**VTOL fixed-wing survey drone: product brief**

**Who needs it and why**
- Mapping crews work over fields, quarries and forest roads with no runway. They need an aircraft that rises and lands vertically, then flies its survey lines on a wing.
- One operator brings it by van, sets it up and flies it.

**Volume**
- 40 a year.

**Payload and flight**
- Payload 1 kg, including our mapping camera: body 130 × 80 × 50 mm, lens 54 mm across, 0.36 kg. It looks straight down.
- Take-off mass 10 kg.
- 60 minutes at 20 m/s, plus two minutes of hover.
- Full lift thrust at least 1.5 times the weight.
- Pull-ups and gusts to 3 g.

**Power**
- Battery-electric, 44.4 V nominal, to suit the crews' chargers.
- Hover on 1.7 kW.

**Size and transport**
- Span up to 3 m when rigged.
- For the van, no piece longer than 2.0 m, wider than 1.0 m or higher than 0.7 m.
- Rigged by one person without tools. Battery and camera are also changed without tools.

**Ground and weather**
- Stands on stubble 120 mm high with every propeller clear at any angle.
- Survives a flat drop of 100 mm at full mass.
- Flies in dry air from −10 to 40 °C.

**Safety**
- A short in one steering actuator's lead must leave the aircraft steerable.
- The battery can be isolated at one point.

**Left open**
- Layout, materials, processes and suppliers.

**Design reasoning**

## What the numbers ask

The masses I estimate are: wing 2.5 kg, pod and legs 1.45, booms 0.95, tail 0.65, propulsion 1.75, avionics 0.3, battery 3.3, camera with mount 0.4. That is 11.3 kg, or about 12 with the payload made up to 1 kg. The target is 10. The battery holds 44.4 V × 14 Ah = 622 Wh. Taking 2 kg out of it would leave 622 × 1.3/3.3 = 245 Wh, and an hour's cruise at an estimated 8 A needs 355 Wh. I keep the battery, size everything for 12 kg (118 N) and report the miss.

Load cases:
- Full thrust: 55 N on one lift rotor, 60 N on the pusher.
- Pull-up: 3 g.
- Drop of 100 mm: taken as 5 g, 589 N. With the centre of gravity near y = 95, the front feet take 304 N and the rear feet 285 N.

## How to rise and how to cruise

| Choice | Option | At the brief's limits | Result |
|---|---|---|---|
| Lift | Tail-sitter | 0.60 m² of wing upright in a 10 m/s wind catches about 44 N, over a third of the weight | Out |
| Lift | Tilting rotors | Motors sized for 118 N would cruise on about 9 N, with a tilt joint in the load path | Out |
| Lift | Four fixed rotors and a pusher | Each propeller suits one job; the parked rotors add drag | Chosen |
| Wing | One piece | 2.55 m, over the 2.0 m van limit | Out |
| Wing | Two halves | Rotor loads cross a removable joint | Out |
| Wing | Three panels | Joint at x = 422, just outside the booms at 400 | Chosen |

The rotors stand at y = −428 and 622, so their middle, 97, lies at the centre of gravity. Their 432 mm discs clear the wing's nose by 212 mm and its trailing edge by 136. They hang under the booms, so their wake is free of the tubes. An inverted-V tail ties the boom ends together and steers in pitch and yaw with two surfaces.

## A wing that comes apart outside the booms

At 20 m/s and 12 kg the lift coefficient is 118/(245 × 0.60) = 0.80. With a maximum of about 1.25, stall comes near 16 m/s.

At 3 g an outer panel lifts about 109 N, centred 0.38 m from the joint: 41 N·m. The carbon joiner, 19.9 by 18 mm, has a section modulus of 256 mm³, so it sees 160 MPa. It slides 200 mm into a 24 mm carbon sleeve that is also the torque tube between the booms. A 6 mm pin in a slotted bush sets incidence only. Two draw latches hold each panel, and the aileron's plug mates as the panel slides home.

Routed foam ladders and the spar caps support the 1 mm skins, with at most 31 mm free between them.

## Getting 55 N out of a boom

The boom is a 20 by 18 mm carbon tube with a section modulus of 270 mm³. From the front rotor to the front saddle's edge is 478 mm: 26 N·m and 97 MPa. The lead holes lie in the tube's sides, near the neutral axis. The dowel hole at the rear saddle does not, and roughly triples the local stress to about 280 MPa. I have no strength for the drilled tube to set against that, so one must be loaded to it before release.

The saddles are 98 mm apart, so the rear one is pulled down with 55 × 498/98 = 279 N. Aluminium hard points in closed slots of two ribs take this without relying on glue.

## Motors and servos

| Axis | Needs | Has |
|---|---|---|
| Lift rotor, hover at 12 kg | At most 465 W/628 rad/s = 0.74 N·m | 0.8 rated, 1.3 peak |
| Lift rotor, 1.5 × weight | At most 1.5 × 0.74 = 1.11 N·m | 1.3 peak |
| Pusher, full throttle on a full pack | 27 A × 0.055 = 1.5 N·m | 1.1 rated, 1.5 peak |
| Aileron at 30 m/s | 551 Pa × 0.0108 m² × 0.032 m × 0.3 = 0.06 N·m | 0.5 rated |
| Ruddervator at 30 m/s | 551 × 0.0139 × 0.038 × 0.3 = 0.09 N·m | 0.5 rated |

The motors drive their propellers directly, each on two ball bearings. Full pusher throttle is over the rated torque, so it is for the transition only. It also uses all of the peak, and the lift motors' 8% margin in hover rests on estimates: how warm both run at 40 °C has to be measured. Each lift controller is drawn up against an aluminium lid over a thermal pad; the lid is its heat sink.

## Standing and landing

The front legs are one strap, 32 by 4 mm, which carries its moment across under the pod. With 152 N a foot, 239 mm outside the pad's edge, it sees 36 N·m. The screw rows just inboard would leave 23 mm of a plain strap. If the clamp did not relieve them, they would see 592 MPa, against about 500 at yield. The strap is therefore 32 + 2 × 4.5 = 41 mm wide there, which leaves 32 mm and 426 MPa. This is the first thing to drop-test.

The rear legs are 10 mm glass fibre rods. With 142 N a foot they see about 350 MPa at the socket's mouth. But they then give only about 40 mm, where 5 g asks for 100/1.5 = 67, so the true load is higher. It must be worked out before release, and the printed sockets with it. They splay by 35 degrees, which sets their feet 344 mm apart. With the battery out and one outer panel on, the centre of gravity lies an estimated 330 mm up and 123 mm inside the line through that side's feet, so the aircraft tips at 20 degrees. With the feet 240 mm apart it would be 93 mm and 16 degrees.

## Materials and processes at 40 a year

| Pieces | Material | Process | What it asks of the shape |
|---|---|---|---|
| Wing skins, pod halves | ASA | Thermoformed, routed | Open halves, draft, bonded seams |
| Ribs, webs, frames, floor, trays | Plywood, 3 and 4 mm | Laser | Flat, slotted together |
| Wing cores | Rigid foam | Routed | Ladders, rounded corners |
| Winglets, fins, control surfaces, hatch, cowl, beams, mounts | PA12 | Powder printing | Ways out for powder |
| Saddles, caps, motor housings | 7075-T6 | Milled, anodised | Open pockets, cutter radii |
| Lids | 6061-T6 | Milled, anodised | Shallow hollow |
| Front bow | 7075-T6 | Laser, four bends while soft, then hardened | Inner radius 20 mm |
| Firewall, hard points, latch and hub plates | 6061-T6 | Laser | Flat |
| Apex plate | 5052-H32 | Laser, one bend | Constant thickness |
| Bolt sleeves, boom plugs | 6061-T6 | Turned | Round |
| Pins, dowels | Stainless 316 | Turned | Round |
| Hinge wires, pushrods, tail joiner | Stainless 304 | Cut or bent | Constant diameter, but for points and threads at the ends |
| Front feet | EPDM | Moulded | Simple parting |
| Pin bushes | Phosphor bronze | Milled | Slot as wide as the pin |
| Battery and autopilot pads, plug collars | Foam | Laser | Flat |
| Power board | FR4 | Etched, placed | Tail passes a frame |

Bought: motors, propellers, controllers, servos, battery, camera, avionics, carbon and glass fibre sections, latches, plugs and screws.

A printed fin grows more with heat than its carbon spar. The spar is therefore bonded only in a 30 mm seat at the apex and slides in the outer ribs.

## Current, leads and hoses

The transition can draw 4 × 30 + 28 + 2 = 150 A for seconds. That loads the pack's 200 A fuse to three quarters; a 150 A fuse would stand at its rating, and a blown one drops the aircraft. A 6 AWG pair feeds the power board through a 250 A anti-spark plug, which is also the isolator. The fuse protects both. 14 AWG pairs run through the wing into the booms, past rubber grommets. Left and right servos have separate regulators, and each servo its own 2.5 A fuse. Two hoses run from the pitot probe up through the floor to the airspeed sensor.

## Assembly and service

1. Bond floor, frames and leg beams, then close the pod halves round them.
2. Fit legs, pusher and avionics.
3. Build the centre panel with its leads laid in before the upper skin. Add saddles, booms and motor units.
4. Bolt the wing to the pod with four M5 screws, then lock on the tail.
5. Slide on and latch the outer panels. Fit propellers, camera, battery and hatch.

In the field, camera and battery go in before the outer panels and come out after them; the battery's plug goes in last and comes off first.

The hatch opens by one thumb screw. The battery has straps and a plug. With it out, two thumb screws and a plug free the camera's sled, which draws forward. Servos come out under screwed covers, lift controllers with their lids.

## Check against the brief

| Target | Verdict |
|---|---|
| Payload 1 kg, camera looking down | To be tested; hover and wing are sized for it, and the camera looks down through a 50 mm port |
| Take-off mass 10 kg | Missed: about 11.3 kg with camera, 12 at full payload |
| 60 min at 20 m/s | To be tested: 355 Wh cruise and 63 Wh hover, of 622 Wh |
| Thrust 1.5 × weight | To be tested: 4 × 49 to 55 N gives 1.7 to 1.9 at 12 kg |
| 3 g | To be tested; joiner at 160 MPa |
| 44.4 V | Met |
| Hover on 1.7 kW | Missed at full payload: about 1.9 kW |
| Span 3 m | Met: 2.55 m |
| Van pieces | Met: largest 1.73 × 0.86 × 0.61 m, tail on and propellers parked, the pusher's level |
| One person, no tools | No tools: met for panels, battery and the camera on its sled. One person: to be tested |
| Stubble 120 mm | Met standing: pusher tip at 360 − 203 = 157 mm, about 150 with the legs' sag |
| Drop 100 mm | To be tested; the bow's screw rows see up to 426 MPa, against about 500 at yield; the rear legs' load is still to be worked out |
| −10 to 40 °C | To be tested; at −10 the fin uses about 1.4 of the 2.5 mm beyond its spar |
| One shorted steering lead | To be tested; separate fuses and rails |
| Battery isolated at one point | Met: its plug, under the hatch |

One weak spot stays, as a tipping aircraft can strike whoever rigs it:
- With the battery out and one outer panel on, it tips at an estimated 20 degrees. It must be rigged on fairly level ground, with the battery strapped in first and its plug off. This stays open: I have yet to work out the push of wind and of latching, and the rear struts must splay wider if that can tip it.

Trade-offs I accept:
- The rear struts cost roughly a tenth of the drag.
- The motors are not sealed against rain.

What I do next. Neither is in the model that follows yet, and both hold up its release:
1. Ask the buyer: will 12 kg do, or should payload or flight time give way?
2. Fit 559 mm lift propellers, for 1.9 × 432/559 = 1.5 kW in hover, with motors rated above the 0.74 × 559/432 = 0.96 N·m they then need, and work out full thrust and the booms' load anew.

design.py (build123d, millimetres) builds the pieces and their assembly, and ends with product, the parts list, where each made piece names the folder of its shop programs. Its other words: bodies: what moves as one, the first standing still; joins: how the copies of a body hold; joints: a tree, each at 0 in the pose drawn; loops: pins that close a linkage; cables: drawn only; order: each copy with the way it comes from, and how far; show: about six seconds of the product at work; yearly: how many are made in a year; spec: the ratings, loads, sizes and flows of such a product; drives: what moves each axis; tools: tool points with their payload; balances: it walks, flies, swims or balances. Part 1 of 5:

FILE: design.py
import math
from bisect import bisect
from functools import cache
from itertools import accumulate

from build123d import *

# y runs aft from the wing's leading edge; +x is the aircraft's left.

SIDES = (1, -1)
BOND, GLUE, FILM = 0.08, 0.19, 0.05  # half the bond line between two half shells; paste inside a skin; adhesive on its moulded side
PLY, THICK_PLY, PLAY = 3, 4, 0.3  # ribs and trays; frames and joint ribs; play in cut slots and printed holes

# Wing: NACA 4412 with a flat, level underside. Heights h count from that underside
WING_UNDER, INCIDENCE = 382, 2
ROOT_CHORD, TIP_CHORD, TIP_SWEEP = 270, 188, 41
JOINT_X, TIP_X, JOINT_GAP = 422, 1164, 1
CAMBER, CAMBER_AT, THICKNESS, FLAT_FROM = 0.04, 0.4, 0.12, 0.15
SKIN, EDGE = 1, 1.2  # wall, and half the blunt trailing edge
WINGLET = [(TIP_X, TIP_SWEEP, TIP_CHORD, 0), (1180, 45, 184, 4), (1200, 66, 168, 18), (1224, 105, 135, 43), (1246, 147, 99, 71), (1264, 186, 66, 97), (1277, 218, 39, 117)]  # x, nose, chord, rise
SPIGOT = 15
WEB_Y, CAP_W, CAP_T = 95, 8, 1  # shear web and its carbon caps
SPAR_Y, SPAR_H, SLEEVE_D, JOINER_D, JOINER_X = 115, 16.5, 24, 20, (222, 706)  # the sleeve is also the torque tube between the booms; each rib closes round it
CENTRE_RIB, BOOM_RIB, JOINER_RIB, JOINER_RIB_Y = 62, 380, 700, (76, 129.5)
STRINGER_W, NOSE_SPAR, EDGE_SPAR, CORE_PASTE = 4, (2.5, 15), (15, 5), 0.1  # foam cores: the spars that back the seams count from the wing's edges
FRONT_STRINGERS, REAR_STRINGERS = [(39, 68), (63, 85)], [(132, 132), (156, 147), (184, 168), (212, 186), (238, 203)]  # y at the joint and at the tip
BAR_W, CORE_R, CENTRE_BAR, OUTER_BARS = 5, 4.2, 355, (446, 616, 786, 1145)  # the bars that tie the stringers
LEAD_NOTCH, SERVO_POCKET = (8, 10.5), 11.2  # width and floor of the cores' cable notches; depth over the servo
PIN_Y, PIN_H, PIN_D, PIN_REACH, COLLAR_D, COLLAR_T, BUSH, BUSH_SLOT = 196, 11, 6, 14, 13, 1.5, (16, 10, 3), 8
PLUG_Y, WING_PLUG, PLUG_FLOAT, CABLE_H = 144, (22, 8, 9), 1, 15.5
PLUG_FLANGE, PLUG_STOP, STOP_PEG, STOP_PEGS = (30, 14, 1.5), (36, 20, 4), 3, [(22, s * 4) for s in SIDES]  # the wing plug's flange, and the cup behind it
WING_BOLTS = [(43, 84, 24), (26, 222, 9)]  # x, y, h of the head's seat
BOLT_HOLE, BOLT_WELL, BLOCK_W = 5.3, 9.2, 13
BOLT_SLEEVE, SLEEVE_FLANGE, INSERT_HEAD = 7.5, (10, 1.5), (8, 1)  # each wing bolt draws a sleeve onto the head of its insert, at 2.5 N m
HARNESS_SLOTS = [(69, 62, 14), (157, 80, 42)]  # y, width, length, in the underside
LATCHES, POCKET_X, POCKET_W, POCKET_DRAFT = [(73, 3.5), (221, 3)], (-54, 14), 18, 50  # y and depth of the latch pockets; their floors' ends from the joint
LATCH_AT, KEEPER_AT, LATCH_PITCH, LATCH_PLATE = -29, 9, 10, (22, 9, 3)

# Control surfaces, in hinge frames: x along the hinge, y aft, the horn at the origin
AILERON_X, AILERON_CHORD, AILERON_NOSE, HINGE_H, AILERON_RANGE = (800, 1136), 32, 5.8, 6, 20
RUDDER_X, RUDDER_CHORD, RUDDER_NOSE, RUDDER_HORN, RUDDER_RANGE = (-16, 349), 38, 5, 61, 25
HINGE_GAP, END_GAP, WIRE_D, CHEEK, COVE_DEPTH = 1, 0.5, 2, 8.5, 14
SHELL, POWDER_D, POWDER_PITCH = 0.9, 4.2, 40  # printed walls, and the holes that let their powder out
BEARING_D, BEARING_L, BEARING_PLAY = 3.5, 5, 0.04  # plain bearings to ISO 3547
WIRE_POINT, FUNNEL, BORE_CHAMFER = (1, 3), (7, 3), 0.3  # tip and length of a hinge wire's point; mouth and depth of the funnels that catch it
AILERON_KNUCKLE, RUDDER_KNUCKLE, KNUCKLE_W, KNUCKLE_R, WIRE_COLLAR = 6, 138, 13, 3.2, (6, 4.5)  # the middle hinge: where its pocket begins, and its width
AILERON_WIRE, RUDDER_WIRE, GRIP_D = (-177, 217), (-31, 415.5), 7  # ends of the hinge wires; each draws out outboard from a recess
WIRE_ROOM = 1.5  # beyond a wire's point, for the nylon to shrink in the cold
ARM, ROD, BLADE_T, BALL_W, LINK_EYE, LINK_L = 16, 65, 2.5, 5, 8, 14  # servo arm and horn, and the rod between them
HORN_SCREW, HORN_SEAT, HEAD_SEAT = 11, -3, 2
SERVO, SERVO_X, SERVO_OFFSET, LUG_Y = (35, 30, 10), 21, 7.5, 18.5
COVER, COVER_X, COVER_Z, COVER_SCREWS = (54, 51, 1.5), 19, -5, (46, 43)
SERVO_PLUG, SERVO_GRIP, SERVO_LEAD, LEAD_WAY = (9, 4), 4, 9, 5  # a servo's plug, how far ahead of its middle it lies, and the notch for the lead

# Booms and lift units
BOOM_X, BOOM_Z, BOOM_D, BOOM_BORE, SEAT_D = 400, 360, 20, 18, 20.05  # seats for 20 mm carbon tube
FRONT_Y, REAR_Y, BOOM_END = -428, 622, 945
SADDLE_Y, SADDLE_L, SADDLE_PITCH, SADDLE_SEAT, HARD_POINT, TAB_W = (70, 168), 40, 26, 14, (22, 38, 5), 16
SADDLE_SPACER = (8, 4.3, 7)  # from a saddle through the skin to its hard point
BOOM_HOLE_Y, GROMMET_D, GROMMET_BORE = (104, 134), 10, 8  # the leads enter a boom from the side, where bending leaves it unstressed
DOWEL_D, DOWEL_L, DOWEL_HOLE, DOWEL_SLOT = 2, 1.5, 2.05, 4  # dowels clock the booms in the rear saddles, and the housings on the booms
DOWEL_HEAD, DOWEL_FLOOR = (4, 0.8), 10.85  # a dowel's head lies in a blind pocket, whose floor is this far from the boom's axis
COLLAR_R, COLLAR_L, SPLIT, LUG_X, LUG_PITCH, LUG_R, LUG_T, COVE_R = 12, 32, 0.3, 15, 10, 3.5, 4.5, 2
OVAL_W, OVAL_L, OVAL_END, NECK_W, NECK_Y = 45, 76, 13, 20, 42  # under the lid the neck is as wide as the collar
HOUSING_FOOT, HOUSING_TOP, HOUSING_WALL, HOUSING_FLOOR, LID_T = -12, 10.5, 1.8, 2.5, 3.5
LID_SCREWS, NOSE_SCREW = [(s * x, y) for s in SIDES for x, y in ((17, -15), (15, 20))], (0, -34.5)
NOTCH_W, NOTCH_Z, PHASE_Y, PHASE_HOLE, PLUG_SLOT, PLUG_SLOT_Y = 12, -6, -17, 7, (16, 9, 3.1), -16  # cable ways
LID_SEAT, LID_R, GROOVE, GROOVES, GROOVE_PITCH, GROOVE_Y = 1.5, 2, (21, 2.5, 0.8), 5, 5.3, -6
ESC, ESC_Y, ESC_EAR, ESC_BOSS, BOSS_R, LID_HOLLOW, GAP_PAD, PAD_SQUEEZE = (23, 40, 12.5), -5, 15.5, 3, 2.8, 1.5, (21, 36, 1), 0.2  # the lid is the controller's heat sink
LIFT_BOLTS, HUB_PITCH = 25, 12  # four M3 on a 25 circle; two M3 and a 4 mm pilot at the propeller
LIFT_MOTOR = dict(d=55.6, base=10, ring=14, stack=10, cap=8, shaft=6, race=15, width=5, teeth=24, poles=28, bolts=LIFT_BOLTS, thread=3, lead=-PHASE_Y, way=PHASE_HOLE)
LIFT_BLADE = [(6, 9, 18, 0, 6.5), (26, 9, 20, 10, 5), (50, 11, 30, 20, 4), (85, 12, 38, 15, 3.4), (125, 12, 34, 11, 2.8), (170, 11, 26, 8, 2), (205, 9, 17, 6.5, 1.4), (216, 6, 10, 6, 1)]  # radius, lead, chord, pitch angle, thickness
LIFT_HUB, WASHER_D, WASHER_T = 8, 20, 2.5

# Tail: NACA 0010, in a frame whose x runs down the left half
APEX_Z, APEX_CHORD, BOOM_CHORD, APEX_NOSE, BOOM_NOSE = 600, 146, 181, 920, 905
FIN_THICKNESS, FIN_EDGE, FIN_RIBS, FIN_WEBS = 0.10, 0.6, (14, 120, 205, 290, 375, 446), (955, 992)
FIN_SLOTS, FIN_SLOT = (95, 162, 247, 332, 392), (30, 4.5)  # let the powder out of each bay, into the hinge gap
FIN_SPAR_D, FIN_SPAR_Y, FIN_SPAR_X = 8, 1008, (10, 451)
FIN_SEAT_L, FIN_SEAT_W = 30, 12  # the spar is bonded in this seat alone and slides dry in the outer ribs, so the nylon fin grows with its ruddervator
SOCKET_Y, SOCKET_R, LOCK_Y, TAIL_LEAD_Y = 874, 12, 897, 975
JOINER_ROD, JOINER_BEND, JOINER_LEG = 5.9, 12, 70
APEX_PAD, APEX_SCREW_X, APEX_SCREW_Y, APEX_PLATE = -7.6, 24, (950, 980), (34, 46, 1.5)
PLUG_L, PLUG_D, PLUG_BORE, WAIST_D, PLUG_WAIST = 56, 17.9, 9.1, 12, (10, 36)  # boom plug
TAIL_CONNECTOR, TAIL_PLUG_L, TAIL_SOCKET_L, SPONGE_D = 9, 10, 18, 13
TAIL_NOSE, TAIL_FLAT, TAIL_PIN, TAIL_PIN_R = (6.4, 8), 2.4, (1, 4), 1.5  # the tail plug's keyed nose, and its three pins

# Pod rows: y, half width, keel, crown, widest line
POD = [(-395, 1.5, 283.5, 286.5, 285, 2, 2), (-385, 13, 276, 295, 285, 2.3, 2.1), (-365, 30.5, 263, 311, 286, 2.9, 2.3), (-345, 44.5, 252, 325, 288, 3.4, 2.5),
       (-324, 55.5, 243, 337, 290, 3.8, 2.7), (-303, 62.5, 236, 346, 292, 4, 2.9), (-260, 70, 228, 360, 296, 3.8, 3.1), (-190, 73, 222, 373, 299, 3.5, 3.2),
       (-100, 75, 221, 382, 301, 3.4, 3.2), (-10, 75.5, 221, 388, 303, 3.4, 3.2), (50, 71, 221, 399, 306, 3.6, 3.2), (110, 65, 223, 403, 312, 3.7, 3.2),
       (160, 56, 238, 403, 323, 3.7, 3.1), (222, 45, 283, 398, 344, 3.6, 2.8), (262, 36, 314, 385, 356, 3, 2.3), (285, 31.5, 327, 375, 358, 2.5, 2.1), (310, 28, 335, 368, 359, 2.3, 2)]
POD_RINGS, POD_DRAFT = 64, 2
POD_END, POD_WALL, FLANK_THINNING, LINER = 298, 1.5, 0.12, 1.2
TONGUE_W, SEAM_W = 36, 24  # the hatch's tongue; the straps inside the seam
HATCH_Y, HATCH_Z, HATCH_R, HATCH_GAP, LEDGE, THUMB_AT = (-311, -13), 334, 12, 0.6, 7, (31, -20)
SADDLE_GAP, SADDLE_RUN_OUT, SEAL_T = 1, (8, 6), 1.5  # the cut follows the wing's underside, and foam tape fills the gap
FRAMES = dict(nose=-300, hatch=-4, main=94, leg=160, rear=230)  # front faces
FLOOR_Z, TRAY_Z, SHELF_Z, BEARER_Z, PASSAGE_Z, FLOOR_TAB = 246, 326, 305, 368, 367, 12  # undersides; the floor's tab in the leg frame
BATTERY, BATTERY_Y, STRAP_Y, STRAP_W, PAD_T = (110, 190, 75), -122, (-195, -55), 20, 2
BATTERY_STOP, STOP_TABS, OUTLET, OUTLET_Y, HANDLE = (70, 18), (20, 20), (34, 16, 23), -94, (80, 20, 32)
CAMERA, CAMERA_Y, LENS_Y, LENS_D, PORT_D = (80, 130, 50), 76, 48, 54, 50
WINDOW, WINDOW_Z, LENS_WAY, LENS_WAY_Y, LENS_WAY_Z = (55, 1.5), 226.5, 58, -100, 233  # the glass over the port; the lens's way forward through floor and frame
SLED_T, SLED_Y, SLED_LIP, SLED_SCREW, TEE_NUT = 3, -26, (50, 24), (40, -14), (5.5, 13)
DAMPERS, DAMPER_H, CAMERA_SCREWS = [(s * x, y) for x, y in ((45.5, 25), (16, 148)) for s in SIDES], 8, [(s * 30, y) for s in SIDES for y in (82, 126)]
DAMPER_D, DAMPER_WALL, DAMPER_NECK, DAMPER_LIP, SLED_WEB = 12, 1, 5.5, (8, 1.2), 1.5  # 1.8 N/mm each, which tunes the camera to 22 Hz
TRAY_SCREW = (47.5, 106)
BOARD, BOARD_Y, BOARD_TAIL, SPACER = (112, 96, 1.6), 56, (86, 12), 5  # its tail passes the main frame
BOARD_SCREWS = [(s * 39, y) for s in SIDES for y in (-44, 24)]
XT60_UP, XT60_AFT, PUSHER_PADS, RAIL_LEADS = (24, SADDLE_Y[0]), 27, (4.4, 88), (7, 99)  # sockets on the power board
SERVO_OUTLETS, OUTLETS_Y, SERVO_INLET = (43.5, 51.5), 70, (48, 83)  # each side's aileron and ruddervator, and their signals
PILOT_Y, RADIO_Y, TRAY_HOLE_Y = 170, 188, 113
SWITCH_AT, PITOT_AT = (-32, 303), (-21, -268)
PITOT_Z, PITOT_FLANGE, PITOT_SCREWS, PITOT_BARREL, PITOT_SPIGOT, PITOT_WAY = 222, (28, 15, 1.5), 20, (11, 8), 14, 20  # the probe's seat under the nose
PROBE_D, PROBE_DROP, PROBE_REACH, BARB, BARB_PITCH, HOSE_D, SENSOR, SENSOR_PORTS = 4, 14, 45, (2.4, 6), 4, 3.5, (18, 22, 11), 4

# Pusher
COWL_Y, COWL_D, COWL_WALL, COWL_SEAM, SCOOP_Z = (287, 353), 69, 1.5, (0.6, 0.4), 364
FIREWALL_Y, FIREWALL_T, FIREWALL_D, FIREWALL_SCREWS, AIR_NOTCH = 305, 3, 65, 57, (28, 21)
MOUNT_WALL, MOUNT_END, CHEEK_W, MOUNT_SCREWS = 1.6, 301, 10, [(s * x, z) for x, z in ((30, 319), (33, 361)) for s in SIDES]
COOLER_AT, COOLER_SLOPE, COOLER_CUT = (196, 271), 36, 68  # the controller's seat in the upswept belly
PUSHER_ESC, COOLER, COOLER_SCREWS = (36, 48, 12), (54, 2, 8), [(a * 22.5, b * 18) for a in SIDES for b in SIDES]  # its body; its plate and fins
PUSHER_BOLTS, PUSHER_LEAN = 30, 4  # four M4 on a 30 circle
PUSHER_MOTOR = dict(d=50, base=10, ring=38, stack=30, cap=11, shaft=8, race=19, width=6, teeth=12, poles=14, bolts=PUSHER_BOLTS, thread=4, lead=16.5, way=8)
PUSHER_BLADE = [(7, 9, 18, 0, 11), (28, 9, 21, 36, 7), (55, 14, 32, 35, 5), (90, 16, 36, 24, 4), (130, 13, 29, 17, 3), (170, 9, 20, 13, 2), (195, 4, 11, 12, 1.3), (203, 1, 5, 11, 0.8)]
PUSHER_HUB = 13

LEG_TOP, LEG_W, LEG_T, LEG_R, LEG_KNEE, LEG_END = 218, 32, 4, 20, 89, 8
FRONT_LEG_Y, LEG_REACH, LEG_SLOPE, LEG_EYES = -159, 291, 40.5, (24, 58)
BOW_W, BOW_FLARE = 41, (50, 66)  # the front bow's width at its screw rows, and where it runs back to the strap's
FOOT, FOOT_R = (25, 48, 26), 9
STRUT_D, STRUT_L, STRUT_ROOT, STRUT_SPLAY, BALL_D, BALL_BORE = 10, 352, (8, 132, 213), 35, 26, 16  # the rear legs are round struts of glass fibre
SOCKET_D, SOCKET_L, GUSSET_T, HEEL_X, CROTCH_Y = 18, 55, 6, (17, 33), 140  # their sockets, whose heels bear under the leg frame
LEG_SCREWS, STRUT_SCREWS = [(a * x, b * 9) for a in SIDES for x in (19, 42) for b in SIDES], [(s * 9, y) for y in (105, 118) for s in SIDES]  # set at 0.6 N m
PILLAR_D, PILLAR_Z, INSERT_Z, LEG_WASHER, FRONT_PAD_W, REAR_PAD_W = 9, 233, 244, (9, 4.3, 0.8), 104, 38
PILLAR_PLAY = 0.8  # in the beams' seats, for the scatter of two printed hole patterns
FRONT_BEAM, REAR_BEAM, BEAM_WALL = (58, 50), (25, 142), 3  # half width of each leg beam, and where its hollows end

# Keyed connectors: width, depth, length of the shrouded half
XT60, BATTERY_PLUG, BOOM_PLUG, SUPPLY_PLUG, MOTOR_PLUG, CAMERA_PLUG = (15.6, 8.2, 16), (31, 15, 27), (22, 10, 20), (12.4, 7.5, 13), (14, 5.4, 12), (14, 6, 10)
MATED, BATTERY_GRIP, BOOM_GRIP = 8, 14, 26

NOSE_H = ROOT_CHORD * math.sin(math.radians(INCIDENCE)) + EDGE
WING = Location((0, 0, WING_UNDER))
CHORD = Location((0, 0, NOSE_H), (-INCIDENCE, 0, 0))
INSIDE = SKIN + GLUE
FIN_SLOPE, FIN_L = math.degrees(math.atan2(APEX_Z - BOOM_Z, BOOM_X)), math.hypot(APEX_Z - BOOM_Z, BOOM_X)
COLLAR_Y = NECK_Y + COLLAR_L / 2
CAMERA_TRAY_Z = FLOOR_Z + THICK_PLY + SLED_T + DAMPER_H
BOOM_PLUG_X = BOOM_RIB - THICK_PLY / 2 - 0.1 - BOOM_PLUG[1] / 2
BOARD_Z = TRAY_Z + PLY + SPACER
LOW, HIGH = (Align.CENTER, Align.CENTER, Align.MIN), (Align.CENTER, Align.CENTER, Align.MAX)


def sin(a):
    return math.sin(math.radians(a))


def cos(a):
    return math.cos(math.radians(a))


def tan(a):
    return math.tan(math.radians(a))


def at(origin, way=(0, 0, 1), across=None):
    """A place whose z points along way."""
    return Location(Plane(origin, x_dir=across, z_dir=way))


def block(x0, x1, y0, y1, z0, z1):
    return Solid.make_box(x1 - x0, y1 - y0, z1 - z0, Plane((x0, y0, z0)))


def rod(d, start, way, length):
    return Solid.make_cylinder(d / 2, length, Plane(start, z_dir=way))


def spline(points):
    return Edge.make_spline([Vector(p) for p in points], parameters=list(range(len(points))))


def chain(*runs):
    """A closed wire: each run of points is a spline, and straight lines join the runs."""
    edges = []
    for run, after in zip(runs, runs[1:] + runs[:1]):
        if len(run) > 1:
            edges.append(spline(run))
        if (Vector(run[-1]) - Vector(after[0])).length > 1e-6:
            edges.append(Edge.make_line(run[-1], after[0]))
    return Wire(edges)


def mirrored(piece):
    with BuildPart() as other:
        add(piece)
        mirror(about=Plane.YZ, mode=Mode.REPLACE)
    return other.part


def turned(profile):
    """A solid of revolution about z through (radius, z) corners."""
    with BuildPart() as round_part:
        with BuildSketch(Plane.XZ):
            Polygon(*profile, align=None)
        revolve(axis=Axis.Z)
    return round_part.part


def plate(sketch, thickness):
    with BuildPart() as flat:
        extrude(sketch, amount=thickness, dir=(0, 0, 1))
    return flat.part


def keyed(size, shrink):
    with BuildSketch() as face:
        Rectangle(size[0] - 2 * shrink, size[1] - 2 * shrink)
        chamfer(face.vertices().group_by(Axis.X)[0], 0.3 * size[1] - 0.6 * shrink)
    return face.sketch


def make_shroud(size):
    """The hollow half of a keyed connector, below z = 0, where the halves meet."""
    with BuildPart() as half:
        extrude(keyed(size, 0), amount=-size[2])
        extrude(keyed(size, 0.8), amount=-MATED - 0.2, mode=Mode.SUBTRACT)
    return half.part


def make_plug(size, grip=MATED):
    """The other half. The grip of its sprung contacts is drawn as a tight nose"""
    with BuildPart() as half:
        extrude(keyed(size, 0), amount=grip)
        extrude(keyed(size, 0.785), amount=-MATED)
    return half.part


# ---------------------------------------------------------------- aerofoils
def naca(s, thickness):
    return 5 * thickness * (0.2969 * math.sqrt(s) - 0.126 * s - 0.3516 * s ** 2 + 0.2843 * s ** 3 - 0.1036 * s ** 4)


def back(s, chord):
    """The wing's upper surface over its chord line, at the fraction s of the chord."""
    reach = CAMBER_AT if s < CAMBER_AT else 1 - CAMBER_AT
    return chord * (CAMBER * (1 - ((s - CAMBER_AT) / reach) ** 2) + naca(s, THICKNESS)) + EDGE * s


def belly(s, chord):
    """The underside: a round nose that runs into a flat."""
    return -(EDGE + chord * (1 - s) * tan(INCIDENCE)) * math.sqrt(1 - (1 - min(s / FLAT_FROM, 1)) ** 2)


def fin_side(s, chord):
    return chord * naca(s, FIN_THICKNESS) + FIN_EDGE * s


def surface(height, nose, chord, inset=0.0, last=1.0, count=20):
    """(y, z) along one side of a section from its nose, moved inward by inset."""
    points = [(nose + inset, 0)]
    for k in range(1, count + 1):
        s = last * (k / count) ** 2
        z = height(s, chord)
        lean = math.atan2(abs(z) - abs(height(s - 1e-6, chord)), 1e-6 * chord)
        points.append((nose + s * chord + inset * math.sin(lean), z - math.copysign(inset, z) * math.cos(lean)))
    return points


def taper(x):
    return (abs(x) - JOINT_X) / (TIP_X - JOINT_X)


def station(t):
    """Nose and chord, from t = 0 in the centre panel to 1 at the winglet."""
    return TIP_SWEEP * t, ROOT_CHORD + (TIP_CHORD - ROOT_CHORD) * t


def level(y, z):
    return y * cos(INCIDENCE) + z * sin(INCIDENCE), NOSE_H - y * sin(INCIDENCE) + z * cos(INCIDENCE)


def top_h(t, y):
    nose, chord = station(t)
    z = back((y - nose) / chord, chord)
    return level(y, back((y - z * sin(INCIDENCE) - nose) / chord, chord))[1]


def under_h(t):
    return (ROOT_CHORD - sum(station(t))) * sin(INCIDENCE)


def foil_runs(nose, chord, inset=0.0, last=1.0):
    """Upper side, and the lower side's nose and far end."""
    return (surface(back, nose, chord, inset, last), surface(belly, nose, chord, inset, FLAT_FROM, 8),
            [(nose + last * chord, belly(last, chord) + inset)])


def half_wing(spans, side, inset=0.0):
    """The body under the upper (1) or lower (-1) skin through (x, t) stations, carried on past the chord plane."""
    wires = []
    for x, t in (spans[0], [(a + b) / 2 for a, b in zip(*spans)], spans[1]):
        nose, chord = station(t)
        upper, front, rear = foil_runs(nose, chord, inset)
        end, skirt = nose + chord - inset, -side * (3 + inset)
        runs = [upper[:-1] + [(end, upper[-1][1])]] if side > 0 else [front, [(end, rear[0][1])]]
        wires.append(chain(*[[(x, y, z) for y, z in run] for run in runs + [[(end, skirt)], [(nose + inset, skirt)]]]))
    return Solid.make_loft(wires)


def core(x, nose, chord, y0, y1, inset, rise=0.0):
    """The room in a section between y0 and y1."""
    ys = [y0 + (y1 - y0) * (k / 10) ** 1.5 for k in range(11)]
    return chain([(x, y, rise + back((y - nose) / chord, chord) - inset) for y in ys],
                 [(x, y, rise + belly((y - nose) / chord, chord) + inset) for y in ys[::-1]])


# ---------------------------------------------------------------- wing
def latch_place(side, y, depth):
    """The floor of a latch pocket at the joint, x outboard."""
    slope = math.degrees(math.atan2(top_h(0, y + 8) - top_h(0, y - 8), 16))
    return Location((side * JOINT_X, y, top_h(0, y) - depth), (slope, 0, 0)) * Rot(0, 0, 90 - 90 * side)


def latch_pockets(sides, grown=0.0):
    wider = grown * tan(45 - POCKET_DRAFT / 2)
    with BuildPart() as pocket:
        for rise in (0, 8):
            more = wider + rise * tan(POCKET_DRAFT)
            with BuildSketch(Plane.XY.offset(rise - grown)):
                with Locations((sum(POCKET_X) / 2, 0)):
                    RectangleRounded(POCKET_X[1] - POCKET_X[0] + 2 * more, POCKET_W + 2 * more, 2 + more)
        loft(ruled=True)
    return [CHORD.inverse() * latch_place(side, *latch) * pocket.part for side in sides for latch in LATCHES]


def aileron_hinge(side):
    """The hinge frame in the wing, x toward the aircraft's left."""
    a, b = [Vector(side * x, sum(station(taper(x))) - AILERON_CHORD, under_h(taper(x)) + HINGE_H) for x in AILERON_X[::side]]
    return at((a + b) / 2, (b - a).cross(Vector(0, 1, 0)), b - a)


AILERON_L = AILERON_X[1] - AILERON_X[0]
SERVO_PLACE, SERVO_MIDDLE = Pos(0, -ROD, 0), Pos(0, SERVO_OFFSET - ROD, 0)
CENTRE_SPAN = [(s * (JOINT_X - JOINT_GAP / 2), 0) for s in (-1, 1)]
OUTER_SPAN = [(x, taper(x)) for x in (JOINT_X + JOINT_GAP / 2, TIP_X - 2 * BOND)]


def longer(span, more):
    (a, s), (b, t) = span
    return [(a - more, s - more * (t - s) / (b - a)), (b + more, t + more * (t - s) / (b - a))]


def skin_body(span, side, inset=0.0):
    with BuildPart() as body:
        add(half_wing(span, side, inset))
        if side > 0:
            add(latch_pockets(SIDES if span[0][0] < 0 else [1], inset), mode=Mode.SUBTRACT)
    return body.part


def skin_holes(centre, side):
    """(place, diameter) of each drilled hole; the place's z points out of the skin."""
    down, holes = Rot(180, 0, 0), []
    if side > 0 and centre:
        holes += [(latch_place(s, *latch) * Pos(LATCH_AT + k * LATCH_PITCH / 2, 0, 0), 2.9) for s in SIDES for latch in LATCHES for k in SIDES]
        holes += [(Pos(s * x, y, top_h(0, y)), BOLT_WELL) for s in SIDES for x, y, _ in WING_BOLTS]
    elif side > 0:
        holes += [(latch_place(1, *latch) * Pos(KEEPER_AT, k * LATCH_PITCH / 2, 0), 2.9) for latch in LATCHES for k in SIDES]
    elif centre:
        holes += [(Pos(s * x, y, 0) * down, BOLT_SLEEVE + PLAY) for s in SIDES for x, y, _ in WING_BOLTS]
        holes += [(Pos(s * BOOM_X, y + k * SADDLE_PITCH / 2, 0) * down, SADDLE_SPACER[0] + PLAY) for s in SIDES for y in SADDLE_Y for k in SIDES]
    return [(CHORD.inverse() * place, d) for place, d in holes]


def skin_windows(centre, side):
    """What the router cuts out, seen square to the chord plane."""
    hinge = CHORD.inverse() * aileron_hinge(1)
    plan = lambda place: Location((place.position.X, place.position.Y), place.orientation.Z)
    with BuildSketch() as windows:
        if centre and side < 0:
            for y, width, length in HARNESS_SLOTS:
                with Locations((0, y)):
                    RectangleRounded(width, length, 6)
            with Locations(*[plan(CHORD.inverse() * Pos(s * BOOM_PLUG_X, y, 0)) for s in SIDES for y in SADDLE_Y]):
                RectangleRounded(BOOM_PLUG[1] + 1.4, BOOM_PLUG[0] + 1.4, 1.6)
        if not centre:
            with Locations(plan(hinge) * Pos(0, 25 - AILERON_NOSE - HINGE_GAP)):
                RectangleRounded(AILERON_L + 2 * HINGE_GAP, 50, 1.5)
        if not centre and side < 0:
            with Locations(plan(hinge * SERVO_MIDDLE * Pos(-COVER_X, 0, COVER_Z))):
                RectangleRounded(COVER[0] + 1, COVER[1] + 1, 3.5)
    return windows.sketch_local.faces() if not centre or side < 0 else []


@cache
def skin(centre, side):
    span = CENTRE_SPAN if centre else OUTER_SPAN
    with BuildPart() as shell:
        add(skin_body(span, side))
        add(skin_body(longer(span, 1), side, SKIN), mode=Mode.SUBTRACT)
        split(bisect_by=Plane.XY.offset(side * BOND), keep=Keep.TOP if side > 0 else Keep.BOTTOM)
        for window in skin_windows(centre, side):
            extrude(window, amount=40, both=True, mode=Mode.SUBTRACT)
        for place, d in skin_holes(centre, side):
            with Locations(place):
                Cylinder(d / 2, 8, mode=Mode.SUBTRACT)
    return shell.part


def make_centre_upper_skin():
    return skin(True, 1)


def make_centre_lower_skin():
    return skin(True, -1)


def make_left_upper_skin():
    return skin(False, 1)


def make_left_lower_skin():
    return skin(False, -1)


def make_right_upper_skin():
    return mirrored(skin(False, 1))


def make_right_lower_skin():
    return mirrored(skin(False, -1))


def cap_faces(t):
    """Heights of the two spar caps' outer faces; under the tapered skin the upper one lies deeper."""
    return under_h(t) + INSIDE, top_h(0, WEB_Y) * (1 - t) + top_h(1, WEB_Y) * t - INSIDE - (0.1 if t else -0.02)


def rib(t, thickness, slots=(), holes=(), tube=0.0, webbed=True, latched=False, hard=False, windows=(), ends=None):
    """A rib in (y, h): slots are (y0, y1, h, width), holes (y, h, diameter), windows (y, h, length, width, radius)"""
    nose, chord = station(t)
    upper, front, rear = foil_runs(nose, chord, INSIDE, 0.92)
    low, high = cap_faces(t)
    with BuildSketch() as outline:
        add(Face(chain(*[[level(*p) for p in run] for run in (front, rear, upper[::-1])])))
        if webbed:
            for h, way in ((low + CAP_T + 0.1, Align.MAX), (high - CAP_T - 0.1, Align.MIN)):
                with Locations((WEB_Y, h)):
                    Rectangle(CAP_W + PLAY, 4, align=(Align.CENTER, way), mode=Mode.SUBTRACT)
            with Locations((WEB_Y, (low + high) / 2)):
                Rectangle(PLY + PLAY, 30, align=(Align.CENTER, Align.MIN), mode=Mode.SUBTRACT)
        for y, h, d in [*holes, *[(SPAR_Y, SPAR_H, tube + PLAY)] * bool(tube)]:
            with Locations((y, h)):
                Circle(d / 2, mode=Mode.SUBTRACT)
        for y0, y1, h, width in slots:
            with Locations(((y0 + y1) / 2, h)):
                SlotOverall(y1 - y0, width, mode=Mode.SUBTRACT)
        for latch in LATCHES * latched:
            floor = latch_place(1, *latch)
            with Locations(Location((floor.position.Y, floor.position.Z), floor.orientation.X) * Pos(0, -INSIDE)):
                Trapezoid(POCKET_W + 2 * INSIDE + 14 * tan(POCKET_DRAFT), 7, 90 + POCKET_DRAFT, align=(Align.CENTER, Align.MIN), mode=Mode.SUBTRACT)
        for y in SADDLE_Y * hard:
            with Locations((y, SADDLE_SPACER[2] + HARD_POINT[2] / 2)):
                Rectangle(TAB_W + PLAY, HARD_POINT[2] + PLAY, mode=Mode.SUBTRACT)
        for y, h, length, width, radius in windows:
            with Locations((y, h)):
                RectangleRounded(length + PLAY, width + PLAY, radius, mode=Mode.SUBTRACT)
        if ends:
            with Locations((sum(ends) / 2, 0)):
                Rectangle(ends[1] - ends[0], 80, mode=Mode.INTERSECT)
    return plate(outline.sketch, thickness)


PLUG_COLLAR = [size + 4 * PLUG_FLOAT for size in WING_PLUG[:2]]  # the foam gives half its width


def make_centre_rib():
    return rib(0, PLY, [(24, 84, CABLE_H + 0.5, 15), (134, 177, CABLE_H - 0.5, 14), (186, 212, 10, 8)], tube=SLEEVE_D)


def make_boom_rib():
    return rib(0, THICK_PLY, [(22, 52, 15, 13), (135, 153, CABLE_H, 11)], tube=SLEEVE_D, latched=True, hard=True)


def make_joint_rib():
    return rib(0, THICK_PLY, tube=SLEEVE_D, webbed=False, latched=True, hard=True, windows=[(PIN_Y, PIN_H, *BUSH), (PLUG_Y, CABLE_H, *WING_PLUG[:2], 0.3)])


def make_root_rib():
    holes = [(PIN_Y, PIN_H, PIN_D + PLAY)] + [(PLUG_Y + y, CABLE_H + h, STOP_PEG + PLAY) for y, h in STOP_PEGS]
    return rib(taper(JOINT_X + THICK_PLY), THICK_PLY, holes=holes, tube=JOINER_D - 0.1, webbed=False, latched=True, windows=[(PLUG_Y, CABLE_H, *PLUG_COLLAR, 2)])


def make_joiner_rib():  # ties the joiner's end to the web
    return rib(taper(JOINER_RIB + PLY / 2), PLY, tube=JOINER_D - 0.1, ends=JOINER_RIB_Y)


# Cores of rigid foam: ladders of stringers that are bonded to both skins and leave no more than 31 mm of skin free. They lie on z = 0
def strip(root, tip, ahead, behind):
    """The front and the rear edge of a spanwise strip, each as its y at the joint and at the tip."""
    return [(root + dy, tip + dy) for dy in (ahead, behind)]


FRONT_STRIPS = [strip(0, TIP_SWEEP, *NOSE_SPAR)] + [strip(*ys, -STRINGER_W / 2, STRINGER_W / 2) for ys in FRONT_STRINGERS]
REAR_STRIPS = [strip(*ys, -STRINGER_W / 2, STRINGER_W / 2) for ys in REAR_STRINGERS] + [strip(ROOT_CHORD, TIP_SWEEP + TIP_CHORD, *[-v for v in EDGE_SPAR])]
MIDDLE_BAR = CENTRE_RIB - PLY / 2 - 0.2 - BAR_W / 2
CENTRE_BARS, MIDDLE_BARS = [2 * CENTRE_RIB - MIDDLE_BAR, (2 * CENTRE_RIB - MIDDLE_BAR + CENTRE_BAR) / 2, CENTRE_BAR], [-MIDDLE_BAR, MIDDLE_BAR]
CORE_INSET, CORE_TILT = SKIN + CORE_PASTE, math.degrees(math.atan2(under_h(1), TIP_X - JOINT_X))
CORES = {  # the x of the bars; the strips in each bay between them; the y of the cable notches
    "front": (CENTRE_BARS, [FRONT_STRIPS] * 2, []), "rear": (CENTRE_BARS, [REAR_STRIPS] * 2, [PLUG_Y, SADDLE_Y[1]]),
    "middle front": (MIDDLE_BARS, [FRONT_STRIPS], []), "middle rear": (MIDDLE_BARS, [REAR_STRIPS[:4]], [PLUG_Y, SADDLE_Y[1]]), "middle edge": (MIDDLE_BARS, [REAR_STRIPS[4:]], []),
    "outer front": (OUTER_BARS, [FRONT_STRIPS] * 3, []), "outer rear": (OUTER_BARS, [REAR_STRIPS, REAR_STRIPS, REAR_STRIPS[:3]], [PLUG_Y])}


def core_place(side):
    """A core's place in the wing: level in the centre panel (0), on the rising underside in an outer one."""
    return Location((side * JOINT_X, 0, CORE_INSET), (0, -side * CORE_TILT, 0)) * Pos(-side * JOINT_X, 0, 0)


def core_runs(x):
    """The room inside the skins at x: upper side, and the lower side's nose and far end."""
    back_to = core_place(x > JOINT_X).inverse()
    return [[(back_to * Pos(x, *level(*p))).position for p in run] for run in foil_runs(*station(max(taper(x), 0)), CORE_INSET, 0.985)]


def core_plan(kind):
    bars, bays, _ = CORES[kind]
    on = lambda edge, x: (x, edge[0] + (edge[1] - edge[0]) * max(taper(x), 0))
    corners = lambda front, rear, x0, x1: (on(front, x0), on(front, x1), on(rear, x1), on(rear, x0))
    with BuildSketch() as plan:
        for x0, x1, strips in zip(bars, bars[1:], bays):
            Polygon(*corners(strips[0][0], strips[-1][1], x0 - BAR_W / 2, x1 + BAR_W / 2), align=None)
        if bays[-1] != bays[0]:  # the corner ahead of the aileron
            fillet(plan.vertices().sort_by_distance((*on(bays[-1][-1][1], bars[-2] + BAR_W / 2), 0))[0], 6.5)
        for x0, x1, strips in zip(bars, bars[1:], bays):
            for ahead, behind in zip(strips, strips[1:]):
                with BuildSketch(mode=Mode.SUBTRACT) as window:
                    Polygon(*corners(ahead[1], behind[0], x0 + BAR_W / 2, x1 - BAR_W / 2), align=None)
                    fillet(window.vertices(), CORE_R)
    return plan.sketch


def servo_pocket():
    bay = aileron_hinge(1) * SERVO_MIDDLE * Pos(-COVER_X, 0, 0)
    with BuildSketch() as pocket:
        with Locations(Location((bay.position.X, bay.position.Y), bay.orientation.Z)):
            RectangleRounded(COVER[0] + 14, COVER[1] + 14, 5)
    return pocket.sketch


def core_notches(kind):
    """(x, y) of each cable notch; the aileron's lead ends before the last bar."""
    bars, _, leads = CORES[kind]
    return [(x, y) for x in bars if x < AILERON_X[0] for y in leads]


@cache
def foam_core(kind):
    bars, plan = CORES[kind][0], core_plan(kind).face()
    with BuildPart() as ladder:
        add(Solid.make_loft([chain(front, rear, upper[::-1]) for upper, front, rear in (core_runs(bars[0] - BAR_W), core_runs(bars[-1] + BAR_W))], ruled=True))
        extrude(Face(plan.outer_wire()), amount=40, both=True, mode=Mode.INTERSECT)
        for window in plan.inner_wires():
            extrude(Face(window), amount=40, both=True, mode=Mode.SUBTRACT)
        for x, y in core_notches(kind):
            with Locations((x, y, LEAD_NOTCH[1])):
                Box(BAR_W + 2 * CORE_R, LEAD_NOTCH[0], 30, align=LOW, mode=Mode.SUBTRACT)
        if kind == "outer rear":
            extrude(servo_pocket(), amount=SERVO_POCKET, both=True, mode=Mode.SUBTRACT)
    return ladder.part


def make_front_core():
    return foam_core("front")


def make_rear_core():
    return foam_core("rear")


def make_middle_front_core():
    return foam_core("middle front")


def make_middle_rear_core():
    return foam_core("middle rear")


def make_middle_edge_core():
    return foam_core("middle edge")


def make_left_front_core():
    return foam_core("outer front")


def make_left_rear_core():
    return foam_core("outer rear")


def make_right_front_core():
    return mirrored(foam_core("outer front"))


def make_right_rear_core():
    return mirrored(foam_core("outer rear"))


CENTRE_SPAR = [(s * (JOINT_X - THICK_PLY - 0.1), 0) for s in (-1, 1)]
OUTER_SPAR = [(x, taper(x)) for x in (JOINT_X + THICK_PLY + 0.1, TIP_X - SPIGOT - 1)]


def web(span, ribs):
    """A shear web in (x, h), halved into the ribs"""
    (x0, t0), (x1, t1) = span
    (low0, high0), (low1, high1) = cap_faces(t0), cap_faces(t1)
    with BuildSketch() as outline:
        Polygon((x0, low0 + CAP_T), (x1, low1 + CAP_T), (x1, high1 - CAP_T), (x0, high0 - CAP_T), align=None)
        for x, thickness in ribs:
            with Locations((x, sum(cap_faces(max(taper(x), 0))) / 2 + 0.1)):
                Rectangle(thickness + PLAY, 30, align=(Align.CENTER, Align.MAX), mode=Mode.SUBTRACT)
    return plate(outline.sketch, PLY)


def make_centre_web():
    return web(CENTRE_SPAR, [(s * x, thickness) for s in SIDES for x, thickness in ((CENTRE_RIB, PLY), (BOOM_RIB, THICK_PLY))])


def make_outer_web():
    return web(OUTER_SPAR, [(JOINER_RIB, PLY)])


def make_spar_cap(span):
    with BuildPart() as cap:
        Box(span[1][0] - span[0][0] - 1, CAP_W, CAP_T)
    return cap.part


def cap_place(span, side, k):
    a, b = [Vector(side * x, WEB_Y, cap_faces(t)[k] + (0.5 - k) * CAP_T) for x, t in span[::side]]
    return at((a + b) / 2, (b - a).cross(Vector(0, 1, 0)), b - a)


def make_tube(outside, bore, length):
    with BuildPart() as tube:
        with BuildSketch():
            Circle(outside / 2)
            Circle(bore / 2, mode=Mode.SUBTRACT)
        extrude(amount=length)
    return tube.part


def make_spar_sleeve():  # both mouths are countersunk
    bore, out, length = JOINER_D / 2, SLEEVE_D / 2, 2 * JOINT_X - 0.4
    return turned([(bore + 1, 0), (out, 0), (out, length), (bore + 1, length), (bore, length - 1), (bore, 1)])


def make_wing_joiner():  # its nose, at z = 0, is tapered
    bore, out, length = JOINER_D / 2 - 1, JOINER_D / 2 - 0.05, JOINER_X[1] - JOINER_X[0]
    return turned([(bore, 0), (out - 0.7, 0), (out, 3), (out, length), (bore, length)])


def bolt_block(x, y, seat, paste=GLUE):
    """Carries two wing bolts between the skins and the ribs over the pod"""
    half = CENTRE_RIB - PLY / 2 - 0.15
    ys = [y + BLOCK_W * k / 4 for k in range(-2, 3)]
    with BuildPart() as beam:
        extrude(Face(chain([(-half, v - y, top_h(0, v) - SKIN - paste) for v in ys], [(-half, BLOCK_W / 2, INSIDE)], [(-half, -BLOCK_W / 2, INSIDE)])), amount=2 * half, dir=(1, 0, 0))
        with BuildSketch(Plane.XZ):
            with Locations((0, top_h(0, y + BLOCK_W / 2) / 2)):
                RectangleRounded(2 * x - 18, top_h(0, y + BLOCK_W / 2) - 8, 2)
        extrude(amount=BLOCK_W, both=True, mode=Mode.SUBTRACT)
        with Locations(*[(s * x, 0, seat - SLEEVE_FLANGE[1]) for s in SIDES]):
            Cylinder((SLEEVE_FLANGE[0] + PLAY) / 2, 30, align=LOW, mode=Mode.SUBTRACT)
            Cylinder((BOLT_SLEEVE + PLAY) / 2, 30, align=HIGH, mode=Mode.SUBTRACT)
    return beam.part


def make_front_bolt_block():
    return bolt_block(*WING_BOLTS[0], paste=0.15)


def make_rear_bolt_block():
    return bolt_block(*WING_BOLTS[1])


def bolt_sleeve(length):
    """Takes a wing bolt's preload past the nylon and the skin; z = 0 is the wing's underside"""
    bore, body, flange, neck = BOLT_HOLE / 2, BOLT_SLEEVE / 2, SLEEVE_FLANGE[0] / 2, length - SLEEVE_FLANGE[1]
    return turned([(bore, 0), (body - 0.3, 0), (body, 0.3), (body, neck), (flange, neck), (flange, length), (bore, length)])


def make_front_bolt_sleeve():
    return bolt_sleeve(WING_BOLTS[0][2])


def make_rear_bolt_sleeve():
    return bolt_sleeve(WING_BOLTS[1][2])


def make_hard_point():  # its tabs lie in closed slots of both ribs over a boom saddle
    with BuildSketch() as outline:
        RectangleRounded(*HARD_POINT[:2], 6)
        Rectangle(2 * (JOINT_X - BOOM_X) - 0.4, TAB_W)
        with GridLocations(0, SADDLE_PITCH, 1, 2):
            Circle(2, mode=Mode.SUBTRACT)
    return plate(outline.sketch, HARD_POINT[2])


def make_latch_plate():
    with BuildSketch() as outline:
        RectangleRounded(*LATCH_PLATE[:2], 2)
        with GridLocations(LATCH_PITCH, 0, 2, 1):
            Circle(1.25, mode=Mode.SUBTRACT)
    return plate(outline.sketch, LATCH_PLATE[2])


def make_locating_pin():  # the nose points along z from the joint's face
    r, foot = PIN_D / 2, -THICK_PLY - 0.1
    return turned([(0, foot - COLLAR_T), (COLLAR_D / 2, foot - COLLAR_T), (COLLAR_D / 2, foot), (r - 0.02, foot), (r - 0.02, PIN_REACH - 3), (r - 1, PIN_REACH), (0, PIN_REACH)])


def make_pin_bush():  # its slot runs along the chord, so that the pin sets the incidence and nothing else
    with BuildSketch() as outline:
        RectangleRounded(*BUSH)
        SlotOverall(BUSH_SLOT, PIN_D, mode=Mode.SUBTRACT)
    return plate(outline.sketch, THICK_PLY)

def make_wing_connector(male):  # a six-pole blind-mate pair: the plug's nose finds the socket's mouth before the contacts meet
    width, depth, length = WING_PLUG
    with BuildPart() as half:
        Box(width, depth, length, align=HIGH)
        if male:
            Box(width - 3.2, depth - 3.2, length - 2.5, align=LOW)
            chamfer(half.edges().group_by(Axis.Z)[-1], 1)
            with Locations((0, 0, -THICK_PLY - PLAY)):
                Box(*PLUG_FLANGE, align=HIGH)
        else:
            Box(width - 3, depth - 3, length - 2, align=HIGH, mode=Mode.SUBTRACT)
            chamfer(half.faces().sort_by(Axis.Z)[-1].inner_wires()[0].edges(), 0.8)
    return half.part


def make_plug_collar():  # lets the wing plug float in the root rib
    with BuildSketch() as outline:
        RectangleRounded(*PLUG_COLLAR, 2)
        Rectangle(*WING_PLUG[:2], mode=Mode.SUBTRACT)
    return plate(outline.sketch, THICK_PLY)


def make_plug_stop():  # pushes the wing plug home by its flange, and lets it float; z = 0 lies on the root rib
    length, width, thickness = PLUG_STOP
    ear, room = STOP_PEGS[0][0] + STOP_PEG, 2 * PLUG_FLOAT + PLAY
    with BuildPart() as cup:
        with BuildSketch():
            RectangleRounded(length, width, 2)
            with Locations((ear, 0)):
                RectangleRounded(ear, 2 * (STOP_PEGS[0][1] + STOP_PEG), 2, align=(Align.MAX, Align.CENTER))
            Rectangle(WING_PLUG[0] + room, WING_PLUG[1] + room, mode=Mode.SUBTRACT)
        extrude(amount=-thickness)
        Box(PLUG_FLANGE[0] + room, PLUG_FLANGE[1] + room, PLUG_FLANGE[2] + PLAY, align=HIGH, mode=Mode.SUBTRACT)
        with Locations(*STOP_PEGS):
            Cylinder(STOP_PEG / 2, THICK_PLY - 0.5, align=LOW)
        chamfer(cup.edges().group_by(Axis.Z)[-1], 0.5)
    return cup.part


def make_draw_latch():  # base, lever and bail as one piece, shut over the keeper
    with BuildPart() as latch:
        with BuildSketch(Plane.XZ):
            Polygon((-41, 0), (-15, 0), (-13, 2), (-13, 5), (-16, 6.5), (-40, 4.2), (-46, 5), (-46, 4.2), (-41, 3), align=None)
        extrude(amount=6, both=True)
        add(block(-40, -19, -5.2, 5.2, 1, 3.2), mode=Mode.SUBTRACT)
        with Locations(*[(LATCH_AT + s * LATCH_PITCH / 2, 0, 1) for s in SIDES]):
            Cylinder(2.6, 8, align=LOW, mode=Mode.SUBTRACT)
            Cylinder(1.4, 2, align=HIGH, mode=Mode.SUBTRACT)
        with BuildSketch(Plane.XY.offset(2.7)):
            with Locations((-6.2, 0)):
                RectangleRounded(24, 16, 3)
                RectangleRounded(20.8, 12.8, 1.4, mode=Mode.SUBTRACT)
        extrude(amount=1.5)
    return latch.part


def make_latch_keeper():
    with BuildPart() as keeper:
        with BuildSketch():
            with Locations((7.5, 0)):
                RectangleRounded(11, 17, 2)
            with Locations(*[(KEEPER_AT, s * LATCH_PITCH / 2) for s in SIDES]):
                Circle(1.4, mode=Mode.SUBTRACT)
        extrude(amount=1)
        with BuildSketch(Plane.XZ):
            Polygon((3, 1), (4.2, 1), (4.2, 4.3), (5.4, 4.3), (5.4, 5.3), (3.8, 5.3), (3, 4.5), align=None)
        extrude(amount=3.5, both=True)
    return keeper.part


def wire_way(ends, bare):
    """The hole for a hinge wire, with a recess that leaves its outer end bare for pliers."""
    return rod(WIRE_D + PLAY, (ends[0] - WIRE_ROOM, 0, 0), (1, 0, 0), ends[1] - ends[0]) + rod(GRIP_D, (ends[1] - bare, 0, 0), (1, 0, 0), 30)


def bearing_seat(x, way):
    """For a plain bearing that goes into a face at x. All six of a hinge go in with wet epoxy, and set in line on the waxed wire."""
    return rod(BEARING_D + 0.1, (x, 0, 0), (way, 0, 0), BEARING_L)


def flap_seats(x0, x1, middle):
    return [(x0, 1), (x1, -1), (middle, -1)]


def fixed_seats(x0, x1, middle):
    return [(x0 - END_GAP, -1), (x1 + END_GAP, 1), (middle + END_GAP, 1)]


def knuckle(x, reach):
    """The fixed half of the middle hinge: two eyes on a tongue, with the wire's collar between them"""
    x0, x1 = x + END_GAP, x + KNUCKLE_W - END_GAP
    with BuildPart() as eyes:
        add(rod(2 * KNUCKLE_R, (x0, 0, 0), (1, 0, 0), x1 - x0))
        add(block(x0, x1, -reach, 0, -1.5, 1.5))
        add(block(x0 + BEARING_L, x0 + BEARING_L + WIRE_COLLAR[1] + 0.2, -KNUCKLE_R - 0.3, 5, -5, 5), mode=Mode.SUBTRACT)
        add(rod(WIRE_D + PLAY, (x0, 0, 0), (1, 0, 0), x1 - x0), mode=Mode.SUBTRACT)
    return eyes.part


def wire_ring(outside, length):
    """A ring for a hinge wire, along z, with a lead-in at both mouths"""
    bore, mouth = (WIRE_D + BEARING_PLAY) / 2, (WIRE_D + BEARING_PLAY) / 2 + BORE_CHAMFER
    return turned([(mouth, 0), (outside / 2, 0), (outside / 2, length), (mouth, length), (bore, length - BORE_CHAMFER), (bore, BORE_CHAMFER)])


def make_wire_collar():  # along z, with the thread for its set screw toward x
    with BuildPart() as collar:
        add(wire_ring(*WIRE_COLLAR))
        add(rod(2, (0, 0, WIRE_COLLAR[1] / 2), (1, 0, 0), WIRE_COLLAR[0]), mode=Mode.SUBTRACT)
    return collar.part


@cache
def make_left_winglet():
    """In the chord plane's frame, from the panel's tip."""
    outer, rooms = [], []
    for x, nose, chord, rise in WINGLET:
        upper, front, rear = foil_runs(nose, chord)
        outer.append(chain(*[[(x - TIP_X, y, z + rise) for y, z in run] for run in (front, rear, upper[::-1])]))
        rooms.append(core(x - TIP_X, nose, chord, nose + 6, nose + 0.85 * chord - 6, 1.6, rise))
    nose, chord = station(1)
    with BuildPart() as tip:
        add(Solid.make_loft(outer))
        extrude(Face(core(-SPIGOT, nose, chord, nose + 8, nose + 0.82 * chord, INSIDE + 0.05)), amount=SPIGOT + 0.8, dir=(1, 0, 0))
        add(Solid.make_loft(rooms) & block(1.4, 86, 0, 300, -20, 130), mode=Mode.SUBTRACT)
        extrude(Face(core(-SPIGOT - 1, nose, chord, nose + 12, nose + 0.78 * chord, INSIDE + 1.3)), amount=SPIGOT + 2.6, dir=(1, 0, 0), mode=Mode.SUBTRACT)
        add(Pos(-TIP_X, 0, 0) * CHORD.inverse() * aileron_hinge(1) * wire_way(AILERON_WIRE, 6), mode=Mode.SUBTRACT)
    return tip.part


def make_right_winglet():
    return mirrored(make_left_winglet())


AILERON_HINGE, RUDDER_HINGE = (-AILERON_L / 2, AILERON_L / 2, AILERON_KNUCKLE), (*RUDDER_X, RUDDER_KNUCKLE)


def cove(side):
    """Closes the wing round the aileron, and carries its hinge wire in two cheeks and a knuckle"""
    wires, half = [], AILERON_L / 2 + END_GAP
    for x in (AILERON_X[0] - 10, AILERON_X[1] + 10):
        nose, chord = station(taper(x))
        y = nose + chord - AILERON_CHORD
        wires.append(core(side * x, nose, chord, y - COVE_DEPTH, y + 8, INSIDE))
    front = -AILERON_NOSE - HINGE_GAP
    with BuildPart() as channel:
        add(aileron_hinge(side).inverse() * CHORD * Solid.make_loft(wires, ruled=True))
        Box(2 * (half + CHEEK), 60, 30, mode=Mode.INTERSECT)
        add(block(-half, half, front, 20, -10, 10), mode=Mode.SUBTRACT)
        for x0, x1 in ((-half, AILERON_KNUCKLE), (AILERON_KNUCKLE + KNUCKLE_W, half)):
            add(block(x0, x1, -20, front - 1.2, -3.5, 4.5), mode=Mode.SUBTRACT)
        Cylinder((WIRE_D + PLAY) / 2, 2 * AILERON_L, rotation=(0, 90, 0), mode=Mode.SUBTRACT)
        add(knuckle(AILERON_KNUCKLE, 1 - front))
        add([bearing_seat(*seat) for seat in fixed_seats(*AILERON_HINGE)], mode=Mode.SUBTRACT)
    return channel.part


def make_left_cove():
    return cove(1)


def make_right_cove():
    return cove(-1)


# ---------------------------------------------------------------- control surfaces and their drives
def teardrop(radius, y, z0, z1):
    """A round nose about the hinge, with tangents back to an edge from z0 to z1 at y."""
    touch = [math.atan2(z, y) + s * math.acos(radius / math.hypot(y, z)) for s, z in ((1, z1), (-1, z0))]
    upper, lower = [(radius * math.cos(a), radius * math.sin(a)) for a in touch]
    with BuildSketch(Plane.YZ) as section:
        with BuildLine():
            ThreePointArc(upper, (-radius, 0), lower)
            Polyline(lower, (y, z0), (y, z1), upper)
        make_face()
    return section.sketch


def control_surface(x0, x1, middle, radius, chord, z0, z1):
    room_end = chord - 10
    rim = [z + (s * radius * 1.03 - z) * 10 / chord - s * SHELL for s, z in ((-1, z0), (1, z1))]
    with BuildPart() as flap:
        extrude(Pos(x0, 0, 0) * teardrop(radius, chord, z0, z1), amount=x1 - x0)
        for a, b in ((x0 + CHEEK, -6), (6, middle - CHEEK), (middle + KNUCKLE_W + FUNNEL[1] + 1, x1 - CHEEK)):
            if b - a > POWDER_PITCH:
                extrude(Pos(a, 0, 0) * teardrop(radius - SHELL, room_end, *rim), amount=b - a, mode=Mode.SUBTRACT)
                with Locations(at((a, 0, 0), (-1, 0, 0)), at((b, 0, 0), (1, 0, 0))):  # funnels lead the wire on from each bay
                    Cone(FUNNEL[0] / 2, (WIRE_D + PLAY) / 2, FUNNEL[1], align=LOW, mode=Mode.SUBTRACT)
                holes = math.ceil((b - a) / POWDER_PITCH)
                with Locations(Location(((a + b) / 2, 0, 0), (90, 0, 0))):  # a row of holes in the nose lets the powder out
                    with GridLocations((b - a - 2 * POWDER_D) / holes, 0, holes + 1, 1):
                        Cylinder(POWDER_D / 2, radius + 1, align=LOW, mode=Mode.SUBTRACT)
        add(rod(WIRE_D + PLAY, (x0, 0, 0), (1, 0, 0), x1 - x0), mode=Mode.SUBTRACT)
        add([bearing_seat(*seat) for seat in flap_seats(x0, x1, middle)], mode=Mode.SUBTRACT)
        for behind, above in ((KNUCKLE_R + 0.6, radius - 1.2), (-0.35 * radius, 10)):  # the knuckle's pocket is open below
            add(block(middle, middle + KNUCKLE_W, -10, behind, -10, above), mode=Mode.SUBTRACT)
        with Locations((0, HORN_SCREW, HORN_SEAT)):
            Box(8 + PLAY, 12 + PLAY, 5, align=HIGH, mode=Mode.SUBTRACT)
            Cylinder(1.2, 10, align=LOW, mode=Mode.SUBTRACT)
        with Locations((0, HORN_SCREW, HEAD_SEAT)):
            Cylinder(2.4, 5, align=LOW, mode=Mode.SUBTRACT)
    return flap.part


def make_aileron():
    return control_surface(*AILERON_HINGE, AILERON_NOSE, AILERON_CHORD, -AILERON_NOSE, 2 * EDGE - HINGE_H)


def make_left_ruddervator():
    return control_surface(*RUDDER_HINGE, RUDDER_NOSE, RUDDER_CHORD, -FIN_EDGE, FIN_EDGE)


def make_right_ruddervator():
    return mirrored(make_left_ruddervator())


def hinge_wire(ends):
    """Its point, at z = 0, goes in first"""
    (tip, point), r, length = WIRE_POINT, WIRE_D / 2, ends[1] - ends[0]
    return turned([(0, 0), (tip / 2, 0), (r, point), (r, length), (0, length)])


def make_aileron_wire():
    return hinge_wire(AILERON_WIRE)


def make_ruddervator_wire():
    return hinge_wire(RUDDER_WIRE)


def make_horn():
    with BuildPart() as horn:
        with Locations((0, HORN_SCREW, HORN_SEAT)):
            Box(8, 12, 4, align=HIGH)
            Cylinder(3, 10, align=HIGH)
        with BuildSketch(Plane.YZ):
            Polygon((5.5, HORN_SEAT - 3), (-2.4, -ARM + 2.4), (1.5, -ARM - 3), (HORN_SCREW, HORN_SEAT - 9.5), (HORN_SCREW, HORN_SEAT - 3), align=None)
            with Locations((0, -ARM)):
                Circle(3.6)
                Circle(1.1, mode=Mode.SUBTRACT)
        extrude(amount=BLADE_T / 2, both=True)
        with Locations((0, HORN_SCREW, HORN_SEAT)):
            Cylinder(0.85, 10, align=HIGH, mode=Mode.SUBTRACT)
    return horn.part


SERVO_SOCKET = at((SERVO_X + SERVO[0] / 2, SERVO_OFFSET - SERVO_LEAD, 0), (1, 0, 0), (0, 1, 0))


def make_servo_case():  # its output axis is x, and its socket lies in the far end
    with BuildPart() as case:
        with Locations((SERVO_X, SERVO_OFFSET, 0)):
            Box(*SERVO)
            fillet(case.edges().filter_by(Axis.X), 1.5)
            with BuildSketch():
                with Locations((SERVO_X, SERVO_OFFSET)):
                    SlotOverall(2 * LUG_Y + 7, 7, rotation=90)
                    with GridLocations(0, 2 * LUG_Y, 1, 2):
                        Circle(1.2, mode=Mode.SUBTRACT)
            extrude(amount=1, both=True)
        add(rod(5.05, (0, 0, 0), (1, 0, 0), 10), mode=Mode.SUBTRACT)
        extrude(SERVO_SOCKET * keyed(SERVO_PLUG, 0.8), amount=-MATED - 0.2, mode=Mode.SUBTRACT)
    return case.part


def make_servo_arm():
    with BuildPart() as arm:
        with BuildSketch(Plane.YZ):
            Circle(3.8)
            Polygon((-3.7, 0), (-2.7, -ARM), (2.7, -ARM), (3.7, 0), align=None)
            with Locations((0, -ARM)):
                Circle(2.8)
                Circle(1.05, mode=Mode.SUBTRACT)
        extrude(amount=BLADE_T / 2, both=True)
        add(rod(5, (0, 0, 0), (1, 0, 0), 9.9))
    return arm.part


COVER_HOLES = [(COVER_X + a * COVER_SCREWS[0] / 2, b * COVER_SCREWS[1] / 2) for a in SIDES for b in SIDES]
